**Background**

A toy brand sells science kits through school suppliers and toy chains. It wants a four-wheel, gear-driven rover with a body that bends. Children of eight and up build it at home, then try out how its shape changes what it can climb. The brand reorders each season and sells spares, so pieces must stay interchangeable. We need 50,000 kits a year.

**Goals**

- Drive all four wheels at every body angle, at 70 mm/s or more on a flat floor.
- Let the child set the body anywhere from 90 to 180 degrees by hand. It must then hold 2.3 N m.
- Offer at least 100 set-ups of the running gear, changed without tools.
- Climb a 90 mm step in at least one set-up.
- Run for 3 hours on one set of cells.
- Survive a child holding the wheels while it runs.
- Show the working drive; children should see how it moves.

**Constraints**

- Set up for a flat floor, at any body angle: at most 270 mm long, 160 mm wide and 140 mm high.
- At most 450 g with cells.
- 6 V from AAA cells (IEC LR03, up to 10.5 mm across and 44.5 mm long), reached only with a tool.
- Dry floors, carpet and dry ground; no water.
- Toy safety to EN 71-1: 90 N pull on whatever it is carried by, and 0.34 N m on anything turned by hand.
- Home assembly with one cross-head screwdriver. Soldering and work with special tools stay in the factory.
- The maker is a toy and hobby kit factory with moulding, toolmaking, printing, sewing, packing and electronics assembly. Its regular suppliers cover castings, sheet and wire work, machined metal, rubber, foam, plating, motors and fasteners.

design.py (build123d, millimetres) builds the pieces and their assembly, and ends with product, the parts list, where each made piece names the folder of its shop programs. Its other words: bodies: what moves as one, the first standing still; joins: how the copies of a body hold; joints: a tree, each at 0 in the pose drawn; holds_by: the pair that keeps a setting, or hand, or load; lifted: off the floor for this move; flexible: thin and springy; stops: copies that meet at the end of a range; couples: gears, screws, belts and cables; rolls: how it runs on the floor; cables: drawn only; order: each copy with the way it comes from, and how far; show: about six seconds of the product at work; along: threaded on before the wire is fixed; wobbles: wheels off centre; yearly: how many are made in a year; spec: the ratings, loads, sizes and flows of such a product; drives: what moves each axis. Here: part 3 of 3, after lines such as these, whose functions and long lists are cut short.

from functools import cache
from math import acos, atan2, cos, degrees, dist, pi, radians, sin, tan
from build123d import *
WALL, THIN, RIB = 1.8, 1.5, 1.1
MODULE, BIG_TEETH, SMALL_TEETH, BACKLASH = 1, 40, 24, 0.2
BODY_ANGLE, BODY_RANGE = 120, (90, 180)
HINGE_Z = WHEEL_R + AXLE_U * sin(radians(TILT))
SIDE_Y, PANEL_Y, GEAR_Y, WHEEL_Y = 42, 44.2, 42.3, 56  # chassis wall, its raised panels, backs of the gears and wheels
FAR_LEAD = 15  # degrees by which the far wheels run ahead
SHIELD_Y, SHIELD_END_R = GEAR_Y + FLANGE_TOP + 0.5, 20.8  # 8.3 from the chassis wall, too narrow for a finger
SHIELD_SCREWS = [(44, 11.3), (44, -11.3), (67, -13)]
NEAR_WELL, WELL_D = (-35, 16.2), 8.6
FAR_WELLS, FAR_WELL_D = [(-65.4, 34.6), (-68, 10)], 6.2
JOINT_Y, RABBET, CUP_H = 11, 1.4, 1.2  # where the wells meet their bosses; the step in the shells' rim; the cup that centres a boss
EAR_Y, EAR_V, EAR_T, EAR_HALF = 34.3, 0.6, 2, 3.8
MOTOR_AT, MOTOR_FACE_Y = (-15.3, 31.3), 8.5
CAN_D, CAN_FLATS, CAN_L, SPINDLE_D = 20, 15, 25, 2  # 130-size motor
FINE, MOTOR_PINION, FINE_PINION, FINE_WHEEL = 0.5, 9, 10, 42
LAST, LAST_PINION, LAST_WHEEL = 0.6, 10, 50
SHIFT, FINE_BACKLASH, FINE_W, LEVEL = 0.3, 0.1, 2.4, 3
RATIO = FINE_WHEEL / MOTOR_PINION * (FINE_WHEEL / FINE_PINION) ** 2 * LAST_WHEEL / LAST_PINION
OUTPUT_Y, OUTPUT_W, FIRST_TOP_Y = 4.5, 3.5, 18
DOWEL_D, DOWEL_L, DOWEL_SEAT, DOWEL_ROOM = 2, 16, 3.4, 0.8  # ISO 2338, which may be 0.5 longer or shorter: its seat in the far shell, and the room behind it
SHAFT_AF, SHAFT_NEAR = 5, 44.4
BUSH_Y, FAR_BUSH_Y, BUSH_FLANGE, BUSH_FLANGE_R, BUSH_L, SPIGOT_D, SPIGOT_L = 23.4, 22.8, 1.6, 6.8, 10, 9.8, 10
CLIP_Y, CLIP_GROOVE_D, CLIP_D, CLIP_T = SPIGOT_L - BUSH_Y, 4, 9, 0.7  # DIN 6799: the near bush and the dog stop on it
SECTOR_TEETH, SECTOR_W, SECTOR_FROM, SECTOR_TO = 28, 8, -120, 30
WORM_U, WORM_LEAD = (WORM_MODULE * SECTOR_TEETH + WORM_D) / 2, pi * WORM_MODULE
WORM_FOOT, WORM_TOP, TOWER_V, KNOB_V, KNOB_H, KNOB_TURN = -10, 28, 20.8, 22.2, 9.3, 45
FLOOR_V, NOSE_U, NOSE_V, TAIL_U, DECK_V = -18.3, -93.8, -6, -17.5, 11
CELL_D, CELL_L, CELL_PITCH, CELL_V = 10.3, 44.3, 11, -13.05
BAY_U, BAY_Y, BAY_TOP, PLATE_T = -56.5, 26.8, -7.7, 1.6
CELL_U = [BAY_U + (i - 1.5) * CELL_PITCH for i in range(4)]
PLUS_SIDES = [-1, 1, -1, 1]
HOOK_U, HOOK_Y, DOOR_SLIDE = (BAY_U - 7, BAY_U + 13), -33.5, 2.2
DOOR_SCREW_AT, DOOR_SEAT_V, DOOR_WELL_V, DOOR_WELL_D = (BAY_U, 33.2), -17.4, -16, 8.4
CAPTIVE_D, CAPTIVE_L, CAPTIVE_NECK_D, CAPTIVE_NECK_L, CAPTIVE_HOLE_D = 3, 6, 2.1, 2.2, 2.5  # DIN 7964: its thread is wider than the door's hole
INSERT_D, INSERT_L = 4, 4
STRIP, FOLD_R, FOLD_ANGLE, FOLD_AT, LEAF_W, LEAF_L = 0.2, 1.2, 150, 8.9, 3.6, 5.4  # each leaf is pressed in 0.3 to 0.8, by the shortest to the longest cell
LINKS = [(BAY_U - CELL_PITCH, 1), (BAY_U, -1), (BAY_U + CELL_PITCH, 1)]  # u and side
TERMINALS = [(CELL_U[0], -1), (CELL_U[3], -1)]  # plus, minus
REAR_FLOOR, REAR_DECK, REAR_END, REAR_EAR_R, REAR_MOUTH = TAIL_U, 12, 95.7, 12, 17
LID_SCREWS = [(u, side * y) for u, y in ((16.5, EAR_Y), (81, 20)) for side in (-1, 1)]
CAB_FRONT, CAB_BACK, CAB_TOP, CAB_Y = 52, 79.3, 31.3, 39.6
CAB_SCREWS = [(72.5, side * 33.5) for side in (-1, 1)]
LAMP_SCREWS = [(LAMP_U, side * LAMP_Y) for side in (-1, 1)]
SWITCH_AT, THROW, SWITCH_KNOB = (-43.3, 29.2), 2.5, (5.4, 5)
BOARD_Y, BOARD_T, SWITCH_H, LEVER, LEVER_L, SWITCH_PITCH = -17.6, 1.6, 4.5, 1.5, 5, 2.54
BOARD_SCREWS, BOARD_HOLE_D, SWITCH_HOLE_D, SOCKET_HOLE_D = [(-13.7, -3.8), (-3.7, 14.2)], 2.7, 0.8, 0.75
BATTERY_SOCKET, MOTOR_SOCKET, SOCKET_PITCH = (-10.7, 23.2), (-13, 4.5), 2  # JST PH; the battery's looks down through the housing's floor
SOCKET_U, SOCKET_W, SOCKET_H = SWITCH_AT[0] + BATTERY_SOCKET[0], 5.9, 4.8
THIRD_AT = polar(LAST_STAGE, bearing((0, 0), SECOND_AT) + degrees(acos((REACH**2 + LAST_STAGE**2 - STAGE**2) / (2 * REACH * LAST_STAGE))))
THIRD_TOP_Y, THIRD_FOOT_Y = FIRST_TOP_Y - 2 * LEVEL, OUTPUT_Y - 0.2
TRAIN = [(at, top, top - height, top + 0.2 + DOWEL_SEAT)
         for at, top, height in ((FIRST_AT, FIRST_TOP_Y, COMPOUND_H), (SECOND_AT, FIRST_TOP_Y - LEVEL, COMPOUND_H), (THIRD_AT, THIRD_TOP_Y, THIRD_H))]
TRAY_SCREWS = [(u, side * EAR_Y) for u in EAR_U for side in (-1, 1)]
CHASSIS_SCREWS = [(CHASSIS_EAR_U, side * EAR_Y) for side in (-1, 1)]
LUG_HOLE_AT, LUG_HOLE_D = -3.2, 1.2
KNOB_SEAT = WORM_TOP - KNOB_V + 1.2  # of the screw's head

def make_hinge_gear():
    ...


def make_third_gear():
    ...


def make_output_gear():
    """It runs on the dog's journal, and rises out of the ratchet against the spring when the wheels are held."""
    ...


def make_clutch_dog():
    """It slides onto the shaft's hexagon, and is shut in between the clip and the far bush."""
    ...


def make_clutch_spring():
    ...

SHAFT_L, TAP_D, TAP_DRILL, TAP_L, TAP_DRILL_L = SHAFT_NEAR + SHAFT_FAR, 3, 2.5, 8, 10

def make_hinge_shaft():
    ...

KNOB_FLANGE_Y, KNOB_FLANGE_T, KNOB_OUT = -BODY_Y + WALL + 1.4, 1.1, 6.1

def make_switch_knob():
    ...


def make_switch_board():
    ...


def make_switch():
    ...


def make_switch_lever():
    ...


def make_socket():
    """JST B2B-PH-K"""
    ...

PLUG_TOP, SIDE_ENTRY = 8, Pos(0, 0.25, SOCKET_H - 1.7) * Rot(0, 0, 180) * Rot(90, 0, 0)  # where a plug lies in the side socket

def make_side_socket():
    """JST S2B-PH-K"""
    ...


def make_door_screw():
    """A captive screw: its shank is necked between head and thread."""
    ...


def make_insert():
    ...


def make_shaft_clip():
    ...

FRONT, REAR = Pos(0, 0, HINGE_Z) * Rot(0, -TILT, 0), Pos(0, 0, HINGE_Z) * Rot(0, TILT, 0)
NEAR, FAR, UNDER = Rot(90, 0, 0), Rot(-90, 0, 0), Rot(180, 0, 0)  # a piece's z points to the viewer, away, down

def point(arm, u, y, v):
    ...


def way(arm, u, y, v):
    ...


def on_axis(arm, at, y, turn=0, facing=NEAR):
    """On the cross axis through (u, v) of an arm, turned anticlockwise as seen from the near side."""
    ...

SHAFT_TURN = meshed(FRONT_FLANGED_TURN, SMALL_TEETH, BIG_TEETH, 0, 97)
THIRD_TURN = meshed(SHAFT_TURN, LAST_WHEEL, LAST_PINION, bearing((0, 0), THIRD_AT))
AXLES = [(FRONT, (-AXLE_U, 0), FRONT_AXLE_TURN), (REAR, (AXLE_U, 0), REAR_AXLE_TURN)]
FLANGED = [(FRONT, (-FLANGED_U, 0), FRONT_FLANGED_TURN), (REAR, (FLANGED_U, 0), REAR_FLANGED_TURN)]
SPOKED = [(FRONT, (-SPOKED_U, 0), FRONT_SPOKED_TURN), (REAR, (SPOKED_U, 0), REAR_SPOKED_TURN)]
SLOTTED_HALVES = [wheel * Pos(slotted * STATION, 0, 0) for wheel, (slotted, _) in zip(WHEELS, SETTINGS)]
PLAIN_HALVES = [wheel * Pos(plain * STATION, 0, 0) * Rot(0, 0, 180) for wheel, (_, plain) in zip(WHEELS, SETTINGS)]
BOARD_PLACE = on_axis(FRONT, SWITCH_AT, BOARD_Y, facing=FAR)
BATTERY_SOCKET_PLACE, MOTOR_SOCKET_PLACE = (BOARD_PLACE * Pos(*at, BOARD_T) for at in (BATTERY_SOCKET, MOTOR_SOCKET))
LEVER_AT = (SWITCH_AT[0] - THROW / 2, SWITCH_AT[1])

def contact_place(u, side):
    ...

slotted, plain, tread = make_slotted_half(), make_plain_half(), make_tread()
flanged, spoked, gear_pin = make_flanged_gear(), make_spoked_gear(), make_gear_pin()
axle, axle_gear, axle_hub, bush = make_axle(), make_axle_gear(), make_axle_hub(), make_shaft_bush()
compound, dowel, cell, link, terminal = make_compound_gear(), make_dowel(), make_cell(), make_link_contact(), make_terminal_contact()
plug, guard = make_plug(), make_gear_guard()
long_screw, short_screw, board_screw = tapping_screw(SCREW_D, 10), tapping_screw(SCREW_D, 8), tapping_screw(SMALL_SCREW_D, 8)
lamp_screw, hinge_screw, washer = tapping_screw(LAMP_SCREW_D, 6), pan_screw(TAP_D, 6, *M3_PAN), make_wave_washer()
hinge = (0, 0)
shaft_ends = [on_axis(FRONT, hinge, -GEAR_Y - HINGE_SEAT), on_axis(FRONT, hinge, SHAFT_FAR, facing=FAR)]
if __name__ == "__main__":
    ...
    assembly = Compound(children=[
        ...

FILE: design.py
        on_axis(FRONT, THIRD_AT, THIRD_FOOT_Y, THIRD_TURN, FAR) * make_third_gear(),  # Third gear-1
        *[on_axis(FRONT, at, far) * dowel for at, _, _, far in TRAIN],  # Steel pin
        on_axis(FRONT, hinge, -SHAFT_NEAR, SHAFT_TURN) * make_hinge_shaft(),  # Hinge shaft-1
        *[on_axis(FRONT, hinge, y, SHAFT_TURN, facing) * bush for y, facing in ((-BUSH_Y, NEAR), (FAR_BUSH_Y, FAR))],  # Shaft bush
        on_axis(FRONT, hinge, CLIP_Y, 0, FAR) * make_shaft_clip(),  # Shaft clip-1
        on_axis(FRONT, hinge, OUTPUT_Y, SHAFT_TURN, FAR) * make_output_gear(),  # Output gear-1
        on_axis(FRONT, hinge, OUTPUT_Y, SHAFT_TURN, FAR) * make_clutch_dog(),  # Clutch dog-1
        on_axis(FRONT, hinge, OUTPUT_Y + WALL, 0, FAR) * make_clutch_spring(),  # Clutch spring-1
        on_axis(FRONT, hinge, -GEAR_Y, SHAFT_TURN) * make_hinge_gear(),  # Hinge gear-1
        *[seat * washer for seat in shaft_ends],  # Wave washer
        *[seat * Pos(0, 0, 0.5) * hinge_screw for seat in shaft_ends],  # Hinge screw
        *[on_axis(arm, at, -GEAR_Y, turn) * flanged for arm, at, turn in FLANGED],  # Flanged gear
        *[on_axis(arm, at, -GEAR_Y, turn) * spoked for arm, at, turn in SPOKED],  # Spoked gear
        *[on_axis(arm, at, -SIDE_Y) * gear_pin for arm, at, _ in FLANGED + SPOKED],  # Gear pin
        *[on_axis(arm, at, 0, turn) * axle for arm, at, turn in AXLES],  # Axle
        *[on_axis(arm, at, -GEAR_Y, turn) * axle_gear for arm, at, turn in AXLES],  # Axle gear
        *[on_axis(arm, at, GEAR_Y, turn - FAR_LEAD, FAR) * axle_hub for arm, at, turn in AXLES],  # Axle hub
        *[place * guard for place in (on_axis(FRONT, hinge, -SHIELD_Y - WALL, 180, FAR), on_axis(REAR, hinge, -SHIELD_Y))],  # Gear guard
        *[on_axis(arm, (side * u, v), -SHIELD_Y - WALL) * short_screw for arm, side in ((FRONT, -1), (REAR, 1)) for u, v in SHIELD_SCREWS],  # Guard screw
        *[place * slotted for place in SLOTTED_HALVES],  # Slotted half
        *[place * plain for place in PLAIN_HALVES],  # Plain half
        *[place * tread for place in SLOTTED_HALVES + PLAIN_HALVES],  # Tread
        *[on_axis(FRONT, (u, CELL_V), -side * CELL_L / 2, 0, FAR if side > 0 else NEAR) * cell for u, side in zip(CELL_U, PLUS_SIDES)],  # Cell
        *[contact_place(u, side) * link for u, side in LINKS],  # Link contact
        *[contact_place(u, side) * terminal for u, side in TERMINALS],  # Terminal contact
        BOARD_PLACE * make_switch_board(),  # Switch board-1
        on_axis(FRONT, SWITCH_AT, BOARD_Y) * make_switch(),  # Switch-1
        on_axis(FRONT, LEVER_AT, BOARD_Y) * make_switch_lever(),  # Switch lever-1
        on_axis(FRONT, LEVER_AT, KNOB_FLANGE_Y) * make_switch_knob(),  # Switch knob-1
        MOTOR_SOCKET_PLACE * make_socket(),  # Socket-1
        BATTERY_SOCKET_PLACE * make_side_socket(),  # Side socket-1
        *[place * plug for place in (BATTERY_SOCKET_PLACE * SIDE_ENTRY, MOTOR_SOCKET_PLACE)],  # Plug
        *[BOARD_PLACE * Pos(*at, BOARD_T) * board_screw for at in BOARD_SCREWS],  # Board screw
        on_axis(FRONT, NEAR_WELL, JOINT_Y - WALL) * long_screw,  # Shell screw-1
        *[on_axis(FRONT, at, WALL - JOINT_Y, 0, FAR) * long_screw for at in FAR_WELLS],  # Shell screw
        *[FRONT * Pos(*at, EAR_V - WALL) * UNDER * long_screw for at in TRAY_SCREWS],  # Tray screw
        *[FRONT * Pos(*at, EAR_V) * UNDER * short_screw for at in CHASSIS_SCREWS],  # Chassis screw
        *[REAR * Pos(*at, EAR_V - WALL) * UNDER * short_screw for at in LID_SCREWS],  # Lid screw
        *[REAR * Pos(*at, REAR_DECK - WALL) * UNDER * short_screw for at in CAB_SCREWS],  # Cab screw
        *[REAR * Pos(*at, CAB_TOP - THIN) * UNDER * lamp_screw for at in LAMP_SCREWS],  # Lamp screw
        FRONT * Pos(*DOOR_SCREW_AT, DOOR_WELL_V) * UNDER * make_insert(),  # Door insert-1
        FRONT * Pos(*DOOR_SCREW_AT, DOOR_SEAT_V) * UNDER * make_door_screw(),  # Door screw-1
        REAR * Pos(WORM_U, 0, KNOB_V + KNOB_SEAT) * short_screw,  # Knob screw-1
    ])


# ---------------------------------------------------------------- the product

def copies(name, *numbers):
    return [f"{name}-{n}" for n in numbers]


def made(material, finish, *names, **more):
    return {name: {"folder": name.lower().replace(" ", "_"), "material": material, "finish": finish, **more} for name in names}


def hinge_joint(name, on, arm, at, y):
    return {"name": name, "type": "hinge", "on": on, "moves": name, "at": point(arm, at[0], y, at[1]), "axis": [0, 1, 0]}


def gear_pair(follows, drive, ratio, *between):
    return {"follows": follows, "drive": drive, "ratio": -ratio, "between": list(between)}


def put(parts, side=None, travel=40, **more):
    step = {"put": [parts] if isinstance(parts, str) else parts, **more}
    return {**step, "from": side, "travel": travel} if side else step


def arm_steps(n):
    axle = {"group": f"axle {n}", "steps": [put(f"Axle-{n}"), put(f"Axle gear-{n}", FROM_NEAR, 25)]}
    return [put(f"Spoked gear-{n}", FROM_NEAR, 20), put(f"Flanged gear-{n}", FROM_NEAR, 20), put(copies("Gear pin", n, n + 2), FROM_NEAR, 20),
            axle, put(f"@axle {n}", FROM_NEAR, 110), put(f"Axle hub-{n}", FROM_FAR, 30),
            put(f"Gear guard-{n}", FROM_NEAR, 30), put(copies("Guard screw", 3 * n - 2, 3 * n - 1, 3 * n), FROM_NEAR, 20)]


def wheel_steps(n):
    outward = 1 if n % 2 == 0 else -1
    steps = [put(f"Slotted half-{n}"), put(f"Plain half-{n}", [0, -outward, 0], 20), put(f"Tread-{n}", [0, -outward, 0], 20), put(f"Tread-{n + 4}", [0, -outward, 0], 20)]
    return [{"group": f"wheel {n}", "steps": steps}, put(f"@wheel {n}", [0, outward, 0], 30)]


def lead(colour, *stations):
    """A 26 AWG lead through (u, y, v) points of the front arm, each with its direction."""
    return {"d": 1.1, "finish": f"{colour} plastic", "through": [["front arm", point(FRONT, *at), way(FRONT, *heading)] for at, heading in stations]}


def battery_lead(colour, terminal_u, side):
    """From a terminal's lug over the bay's roof to the plug, with a loop that lets the tray come 60 down."""
    lug_v, plug_u = BAY_TOP - LUG_HOLE_AT, SOCKET_U + side * SOCKET_PITCH / 2
    _, plug_y, plug_v = (FRONT.inverse() * BATTERY_SOCKET_PLACE * SIDE_ENTRY * Pos(0, -0.5, PLUG_TOP)).position
    low = plug_v - 3.3
    return lead(colour, ((terminal_u, STRIP - BAY_Y, lug_v), (0, 1, 0)), ((terminal_u, 12, lug_v), (0, 1, 0)), (((terminal_u + plug_u) / 2, 20, lug_v), (-side, 0, 0)),
                ((plug_u, 12, low), (0, -1, 0)), ((plug_u, plug_y + 3.3, low), (0, -1, 0)), ((plug_u, plug_y, plug_v), (0, 0, 1)))


def motor_lead(colour, side):
    tag_u, tag_v, y = MOTOR_AT[0] - 3.5 * side, MOTOR_AT[1] + CAN_FLATS / 2 + 1.4, 1.8 - 1.2 * side
    start = SWITCH_AT[0] + MOTOR_SOCKET[0] + side * SOCKET_PITCH / 2, BOARD_Y + BOARD_T + PLUG_TOP, SWITCH_AT[1] - MOTOR_SOCKET[1]
    return lead(colour, (start, (0, 1, 0)), ((start[0] + 7, y, 29), (1, 0, 0.6)), ((-34, y, 35), (1, 0, 0.3)), ((-26, y, tag_v), (1, 0, 0.2)),
                ((tag_u, -5.5, tag_v), (0, -1, 0)), ((tag_u, MOTOR_FACE_Y - CAN_L + 2.4, tag_v), (0, -1, 0)))


BLACK, GEAR_GREY, WHEEL_GREY = "#1c1c1e plastic", "#cfd3d2 plastic", "#cdced3 plastic"
FROM_NEAR, FROM_FAR = [0, -1, 0], [0, 1, 0]
FRONT_UP, FRONT_DOWN, REAR_UP, REAR_DOWN = (way(arm, 0, 0, v) for arm in (FRONT, REAR) for v in (1, -1))
MOTOR_NAME, SWITCH_NAME = "130-size brushed DC motor 6 V 1.6 W 9800 rpm, knurled shaft", "slide switch SPDT 6 V 2 A"
MOTOR_RPM, MOTOR_TORQUE, EFFICIENCY, CLUTCH_TORQUE = 9800, 0.0016, 0.6, 0.47
SMALL_TO_BIG = SMALL_TEETH / BIG_TEETH

product = {
    "name": "Four-wheel gear-driven rover kit",
    "yearly": 50000,
    "pieces": {
        **made("ABS", BLACK, "Rear chassis", "Rear lid", "Lamp bar", "Front chassis", "Battery tray", "Battery door", "Near shell", "Far shell", "Gear pin"),
        **made("PC", BLACK, "Handle"),
        **made("PC", "#45454b clear plastic", "Cab"),
        **made("PC", "#74747b translucent plastic", "Hinge gear"),
        **made("PC", "#eef1f2 clear plastic", "Gear guard"),
        **made("ABS", "white plastic", "Angle knob"),
        **made("ABS", WHEEL_GREY, "Slotted half", "Plain half"),
        **made("TPE", "#86cf2e rubber", "Tread"),
        **made("acetal (POM)", GEAR_GREY, "Flanged gear", "Axle gear", "Axle hub"),
        **made("PA6", GEAR_GREY, "Spoked gear"),
        **made("acetal (POM)", "white plastic", "Compound gear", "Output gear", "Shaft bush", "Switch knob"),
        **made("PA6", "white plastic", "Motor pinion", "Clutch dog"),
        **made("PA6-GF30", "white plastic", "Worm", "Third gear"),
        **made("acetal (POM)", BLACK, "Hinge sector"),
        **made("free-cutting steel 11SMnPb30", "nickel steel", "Axle"),
        **made("free-cutting steel 11SMnPb30", "nickel steel", "Hinge shaft",
               threads=[{"male": False, "d": TAP_D, "pitch": 0.5, "from": [0, 0, a], "to": [0, 0, b]} for a, b in ((0, -TAP_L), (-SHAFT_L, TAP_L - SHAFT_L))]),
        **made("stainless steel 304", "stainless steel", "Clutch spring"),
        **made("spring steel", "nickel steel", "Link contact", "Terminal contact", flexible=True),
        **made("FR4", "green", "Switch board"),
        "Motor": {"bought": MOTOR_NAME, "finish": "zinc steel", "grams": 11},
        "Motor rotor": {"bought": MOTOR_NAME, "finish": "steel", "grams": 6},
        "Switch": {"bought": SWITCH_NAME, "finish": "steel", "grams": 0.6},
        "Switch lever": {"bought": SWITCH_NAME, "finish": "black plastic", "grams": 0.1},
        "Socket": {"bought": "JST B2B-PH-K socket 2 A", "finish": "white plastic", "material": "PA6", "grams": 0.15},
        "Side socket": {"bought": "JST S2B-PH-K socket 2 A", "finish": "white plastic", "material": "PA6", "grams": 0.15},
        "Plug": {"bought": "JST PHR-2 plug 2 A", "finish": "white plastic", "material": "PA6", "grams": 0.1},
        "Cell": {"bought": "CELL AAA"},
        "Steel pin": {"bought": f"ISO2338 {DOWEL_D}x{DOWEL_L}"},
        "Shaft clip": {"bought": f"DIN6799 {CLIP_GROOVE_D}", "flexible": True},
        "Door insert": {"bought": f"INSERT M{CAPTIVE_D}x{INSERT_L}"},
        "Door screw": {"bought": f"captive pan head screw M{CAPTIVE_D}x{CAPTIVE_L}, necked as DIN 7964", "finish": "zinc steel", "material": "steel", "grams": 0.7,
                       "threads": [{"male": True, "d": CAPTIVE_D, "pitch": 0.5, "from": [0, 0, -CAPTIVE_NECK_L], "to": [0, 0, -CAPTIVE_L]}]},
        "Wave washer": {"bought": "DIN137 M3", "finish": "blackened steel"},
        "Hinge screw": {"bought": "ISO7045 M3x6", "finish": "blackened steel"},
        "Board screw": {"bought": "TAPPING 2.3x8"},
        "Lamp screw": {"bought": "TAPPING 2x6", "finish": "blackened steel"},
        **{name: {"bought": "TAPPING 2.6x10"} for name in ("Shell screw", "Tray screw")},
        **{name: {"bought": "TAPPING 2.6x8"} for name in ("Chassis screw", "Lid screw", "Cab screw", "Knob screw", "Guard screw")},
    },
    "bodies": {
        "rear arm": ["Rear chassis-1"],
        "front arm": ["Front chassis-1", "Battery tray-1", "Battery door-1", "Near shell-1", "Far shell-1", "Handle-1", "Hinge sector-1", "Motor-1", "Switch board-1",
                      "Switch-1", "Door screw-1", "Door insert-1", *copies("Steel pin", 1, 2, 3), *copies("Gear pin", 1, 3), *copies("Cell", 1, 2, 3, 4), *copies("Link contact", 1, 2, 3),
                      *copies("Terminal contact", 1, 2), "Socket-1", "Side socket-1", *copies("Plug", 1, 2), *copies("Board screw", 1, 2),
                      *copies("Shell screw", 1, 2, 3), *copies("Chassis screw", 1, 2), *copies("Tray screw", 1, 2, 3, 4),
                      "Gear guard-1", *copies("Guard screw", 1, 2, 3)],
        "angle knob": ["Worm-1", "Angle knob-1", "Knob screw-1"],
        "switch": ["Switch lever-1", "Switch knob-1"],
        "motor": ["Motor rotor-1", "Motor pinion-1"],
        "first gear": ["Compound gear-1"],
        "second gear": ["Compound gear-2"],
        "third gear": ["Third gear-1"],
        # The output gear turns with the shaft only until the clutch slips; then it rises 1 mm and runs on alone
        "hinge shaft": ["Hinge shaft-1", "Shaft clip-1", *copies("Shaft bush", 1, 2), "Output gear-1", "Clutch dog-1", "Clutch spring-1", "Hinge gear-1",
                        *copies("Wave washer", 1, 2), *copies("Hinge screw", 1, 2)],
        **{f"{end} {kind} idler": [f"{kind.title()} gear-{n}"] for n, end in ((1, "front"), (2, "rear")) for kind in ("flanged", "spoked")},
        # A hand pulls the wheels off and plugs their halves together anew, at any of three sockets. The axle gear stays off the floor
        # while the axle lies within half a station of the wheel's middle. The wheels stand here in one setting
        **{f"{end} axle": [f"Axle-{n}", f"Axle gear-{n}", f"Axle hub-{n}", *copies("Slotted half", a, b), *copies("Plain half", a, b), *copies("Tread", a, b, a + 4, b + 4)]
           for end, n, a, b in (("front", 1, 1, 2), ("rear", 2, 3, 4))},
    },
    "joins": [
        ["Motor pinion-1", "Motor rotor-1", "press"], ["Switch knob-1", "Switch lever-1", "press"], ["Switch-1", "Switch board-1", "solder"],
        ["Shaft clip-1", "Hinge shaft-1", "snap"], ["Door insert-1", "Battery tray-1", "press"],
        *([bush, "Hinge shaft-1", "press"] for bush in copies("Shaft bush", 1, 2)),  # and shut in between the shaft's two screws
        *([part, "Switch board-1", "solder"] for part in ("Socket-1", "Side socket-1")),
        ["Plug-1", "Side socket-1", "press"], ["Plug-2", "Socket-1", "press"],
        *([f"Gear pin-{n + more}", chassis, "press"] for n, chassis in ((1, "Front chassis-1"), (2, "Rear chassis-1")) for more in (0, 2)),  # and held by a fork
        *([contact, "Battery tray-1", "snap"] for contact in copies("Link contact", 1, 2, 3) + copies("Terminal contact", 1, 2)),
        *([f"{end}-{n}", f"Axle-{n}", "press"] for end in ("Axle gear", "Axle hub") for n in (1, 2)),  # and held by a fork
        *([f"Slotted half-{n}", end, "snap"] for n, end in enumerate(("Axle gear-1", "Axle hub-1", "Axle gear-2", "Axle hub-2"), 1)),
        *([f"Plain half-{n}", f"Slotted half-{n}", "press"] for n in (1, 2, 3, 4)),  # on the ribs of the end pins, and shut in by the axle's shoulder
        # Each tread is hooked round both ends of its rim, and stretched over the bead
        *([f"Tread-{n + more}", f"{half}-{n}", "snap"] for half, more in (("Slotted half", 0), ("Plain half", 4)) for n in (1, 2, 3, 4)),
    ],
    "joints": [
        {"name": "body hinge", "type": "hinge", "on": "rear arm", "moves": "front arm", "at": [0, 0, HINGE_Z], "axis": [0, 1, 0],
         "range": [angle - BODY_ANGLE for angle in BODY_RANGE], "lifted": True, "holds_by": ["Hinge sector-1", "Worm-1"]},
        {"name": "angle knob", "type": "hinge", "on": "rear arm", "moves": "angle knob", "at": point(REAR, WORM_U, 0, 0), "axis": REAR_UP},
        {"name": "switch", "type": "slide", "on": "front arm", "moves": "switch", "at": point(FRONT, LEVER_AT[0], BOARD_Y - 3, LEVER_AT[1]), "axis": way(FRONT, 1, 0, 0),
         "range": [0, THROW], "holds_by": ["Switch lever-1", "Switch-1"]},
        hinge_joint("motor", "front arm", FRONT, MOTOR_AT, MOTOR_FACE_Y),
        *(hinge_joint(name, "front arm", FRONT, at, top - FINE_W) for name, (at, top, _, _) in zip(("first gear", "second gear", "third gear"), TRAIN)),
        hinge_joint("hinge shaft", "front arm", FRONT, (0, 0), 0),
        *(hinge_joint(f"{end} {kind}", f"{end} arm", arm, at, y)
          for kind, places, y in (("flanged idler", FLANGED, -GEAR_Y - 2), ("spoked idler", SPOKED, -GEAR_Y - 2), ("axle", AXLES, 0))
          for end, (arm, at, _) in zip(("front", "rear"), places)),
    ],
    # The stops of the switch lie inside it, and so does its detent
    "stops": [
        {"joint": "body hinge", "at": BODY_RANGE[0] - BODY_ANGLE, "between": ["Front chassis-1", "Rear chassis-1"]},
        {"joint": "body hinge", "at": BODY_RANGE[1] - BODY_ANGLE, "between": ["Near shell-1", "Rear chassis-1"]},
        *({"joint": "switch", "at": at, "between": ["Switch lever-1", "Switch-1"]} for at in (0, THROW)),
    ],
    "couples": [
        gear_pair("angle knob", "body hinge", -SECTOR_TEETH, "Worm-1", "Hinge sector-1"),
        gear_pair("front spoked idler", "front axle", 1 / SMALL_TO_BIG, "Spoked gear-1", "Axle gear-1"),
        gear_pair("front flanged idler", "front spoked idler", 1, "Flanged gear-1", "Spoked gear-1"),
        gear_pair("hinge shaft", "front flanged idler", SMALL_TO_BIG, "Hinge gear-1", "Flanged gear-1"),
        # The rear idler follows the sum of hinge shaft and body hinge, so setting the body angle turns the rear wheels too; only the shaft is listed
        gear_pair("rear flanged idler", "hinge shaft", 1 / SMALL_TO_BIG, "Flanged gear-2", "Hinge gear-1"),
        gear_pair("rear spoked idler", "rear flanged idler", 1, "Spoked gear-2", "Flanged gear-2"),
        gear_pair("rear axle", "rear spoked idler", SMALL_TO_BIG, "Axle gear-2", "Spoked gear-2"),
        gear_pair("third gear", "hinge shaft", LAST_WHEEL / LAST_PINION, "Third gear-1", "Output gear-1"),
        gear_pair("second gear", "third gear", FINE_WHEEL / FINE_PINION, "Compound gear-2", "Third gear-1"),
        gear_pair("first gear", "second gear", FINE_WHEEL / FINE_PINION, "Compound gear-1", "Compound gear-2"),
        gear_pair("motor", "first gear", FINE_WHEEL / MOTOR_PINION, "Motor pinion-1", "Compound gear-1"),
    ],

    # One motor drives both axles, at 24 rpm on the hooks and 30 on round wheels; the clutch limits the peak
    "drives": [{"joint": "front axle", "by": ["Motor-1", "Motor rotor-1"], "rated": round(MOTOR_TORQUE * RATIO * EFFICIENCY, 3), "peak": CLUTCH_TORQUE, "speed": round(6 * MOTOR_RPM / RATIO)}],
    "rolls": {"along": [-1, 0, 0], "wheels": [["front axle", *copies("Tread", 1, 6)], ["front axle", *copies("Tread", 2, 5)], ["rear axle", *copies("Tread", 3, 4, 7, 8)]], "driven_by": "front axle", "wobbles": True},
    # One rail: 6 V from four AAA cells in series, 0.25 A running, 0.5 A when the clutch slips and 1.8 A at the start.
    # Plus terminal, red lead, J1, resettable 0.5 A fuse F1, slide switch SW1, J2, yellow lead, motor; back by the blue lead, J2, J1 and the black lead to the minus terminal.
    # C1 lies across the motor. The switch is the stop; there is no driver, brake or sensor, and no lead crosses the hinge.
    "cables": [battery_lead("red", CELL_U[0], -1), battery_lead("black", CELL_U[3], 1), motor_lead("yellow", -1), motor_lead("blue", 1)],
    "order": [
        put("Near shell-1"),
        {"group": "board", "steps": [put("Switch board-1"), put(["Switch-1", "Switch lever-1"], FROM_NEAR, 15), put(["Socket-1", "Side socket-1"], FROM_FAR, 15), put("Switch knob-1", FROM_NEAR, 15)]},
        put("@board", FROM_FAR, 50),
        put(copies("Board screw", 1, 2), FROM_FAR),
        # The motor comes with its leads and their plug soldered on
        {"group": "motor", "steps": [put(["Motor-1", "Motor rotor-1"]), put("Motor pinion-1", FROM_FAR, 15)]},
        put("@motor", FROM_FAR, 45),
        put("Plug-2", FROM_FAR),
        put("Hinge sector-1", FROM_FAR, 30),
        {"group": "clutch", "steps": [put("Hinge shaft-1"), put("Shaft clip-1", way(FRONT, -1, 0, 0), 10), put("Shaft bush-1", FROM_NEAR), put("Clutch dog-1", FROM_FAR, 60), put("Output gear-1", FROM_FAR),
                                      put("Clutch spring-1", FROM_FAR), put("Shaft bush-2", FROM_FAR, 20), put("Wave washer-2", FROM_FAR, 15), put("Hinge screw-2", FROM_FAR, 20)]},
        put("@clutch", FROM_FAR, 70),
        put(copies("Steel pin", 1, 2, 3), FROM_FAR, 25),
        put("Third gear-1", FROM_FAR),
        put("Compound gear-2", FROM_FAR),
        put("Compound gear-1", FROM_FAR),
        put("Handle-1", FROM_FAR, 25),
        put("Far shell-1", FROM_FAR, 55),
        put("Shell screw-1", FROM_NEAR, 55),
        put(copies("Shell screw", 2, 3), FROM_FAR, 55),
        {"group": "cab", "steps": [put("Cab-1"), put("Lamp bar-1", REAR_UP, 15), put(copies("Lamp screw", 1, 2), REAR_DOWN, 30)]},
        {"group": "rear", "steps": [put("Rear chassis-1"), put("@cab", REAR_UP, 25), put(copies("Cab screw", 1, 2), REAR_DOWN)]},
        put("@rear", way(REAR, 1, 0, 0), 60),
        put("Worm-1", REAR_DOWN, 50, lead=WORM_LEAD, at=point(REAR, WORM_U, 0, 0)),
        put("Angle knob-1", REAR_UP, 20),
        put("Knob screw-1", REAR_UP, 20),
        put("Hinge gear-1", FROM_NEAR, 20),
        put("Wave washer-1", FROM_NEAR, 15),
        put("Hinge screw-1", FROM_NEAR, 20),
        *arm_steps(2),
        put("Rear lid-1", REAR_DOWN),  # later it comes off with the body set straight
        put(copies("Lid screw", 1, 2, 3, 4), REAR_DOWN),
        put("Front chassis-1", way(FRONT, -1, 0, 0), 75),
        put(copies("Chassis screw", 1, 2), FRONT_DOWN),
        *arm_steps(1),
        # The tray's leads are soldered on at the bench, and plugged in from below while it is held beside the chassis
        {"group": "tray", "steps": [put("Battery tray-1"), put("Door insert-1", FRONT_DOWN, 15), put(copies("Link contact", 1, 2, 3) + copies("Terminal contact", 1, 2), FRONT_DOWN, 20)]},
        put("Plug-1", FRONT_DOWN, 25),
        put("@tray", FRONT_DOWN, 30),
        put(copies("Tray screw", 1, 2, 3, 4), FRONT_DOWN),
        *(step for n in (1, 2, 3, 4) for step in wheel_steps(n)),
        put(copies("Cell", 1, 2, 3, 4), FRONT_DOWN, 25),
        put("Battery door-1", turn={"at": point(FRONT, BAY_U, HOOK_Y, FLOOR_V), "axis": way(FRONT, 1, 0, 0), "angle": -4}, path=[[0, DOOR_SLIDE - 0.2, 0], way(FRONT, 0, 0, -20)]),
        put("Door screw-1", FRONT_DOWN, 20),  # its thread forms its way through the door once; from then on it hangs by its neck
    ],
    "show": [
        {"move": {"switch": THROW}, "seconds": 0.4},
        {"move": {"front axle": -360}, "seconds": 2.6, "steady": True},
        {"move": {"switch": 0}, "seconds": 0.3},
        {"move": {"body hinge": 55}, "seconds": 1.4},
        {"move": {"body hinge": 0}, "seconds": 1.2},
    ],
    "spec": {"grams": 435, "volts": 6, "run_hours": 3,
             "loads": [{"joint": "angle knob", "newton_metres": 0.34}, {"joint": "body hinge", "newton_metres": 2.3},
                       {"joint": "front axle", "newton_metres": CLUTCH_TORQUE}, {"on": "Handle-1", "newtons": 90, "way": FRONT_UP}]},
}
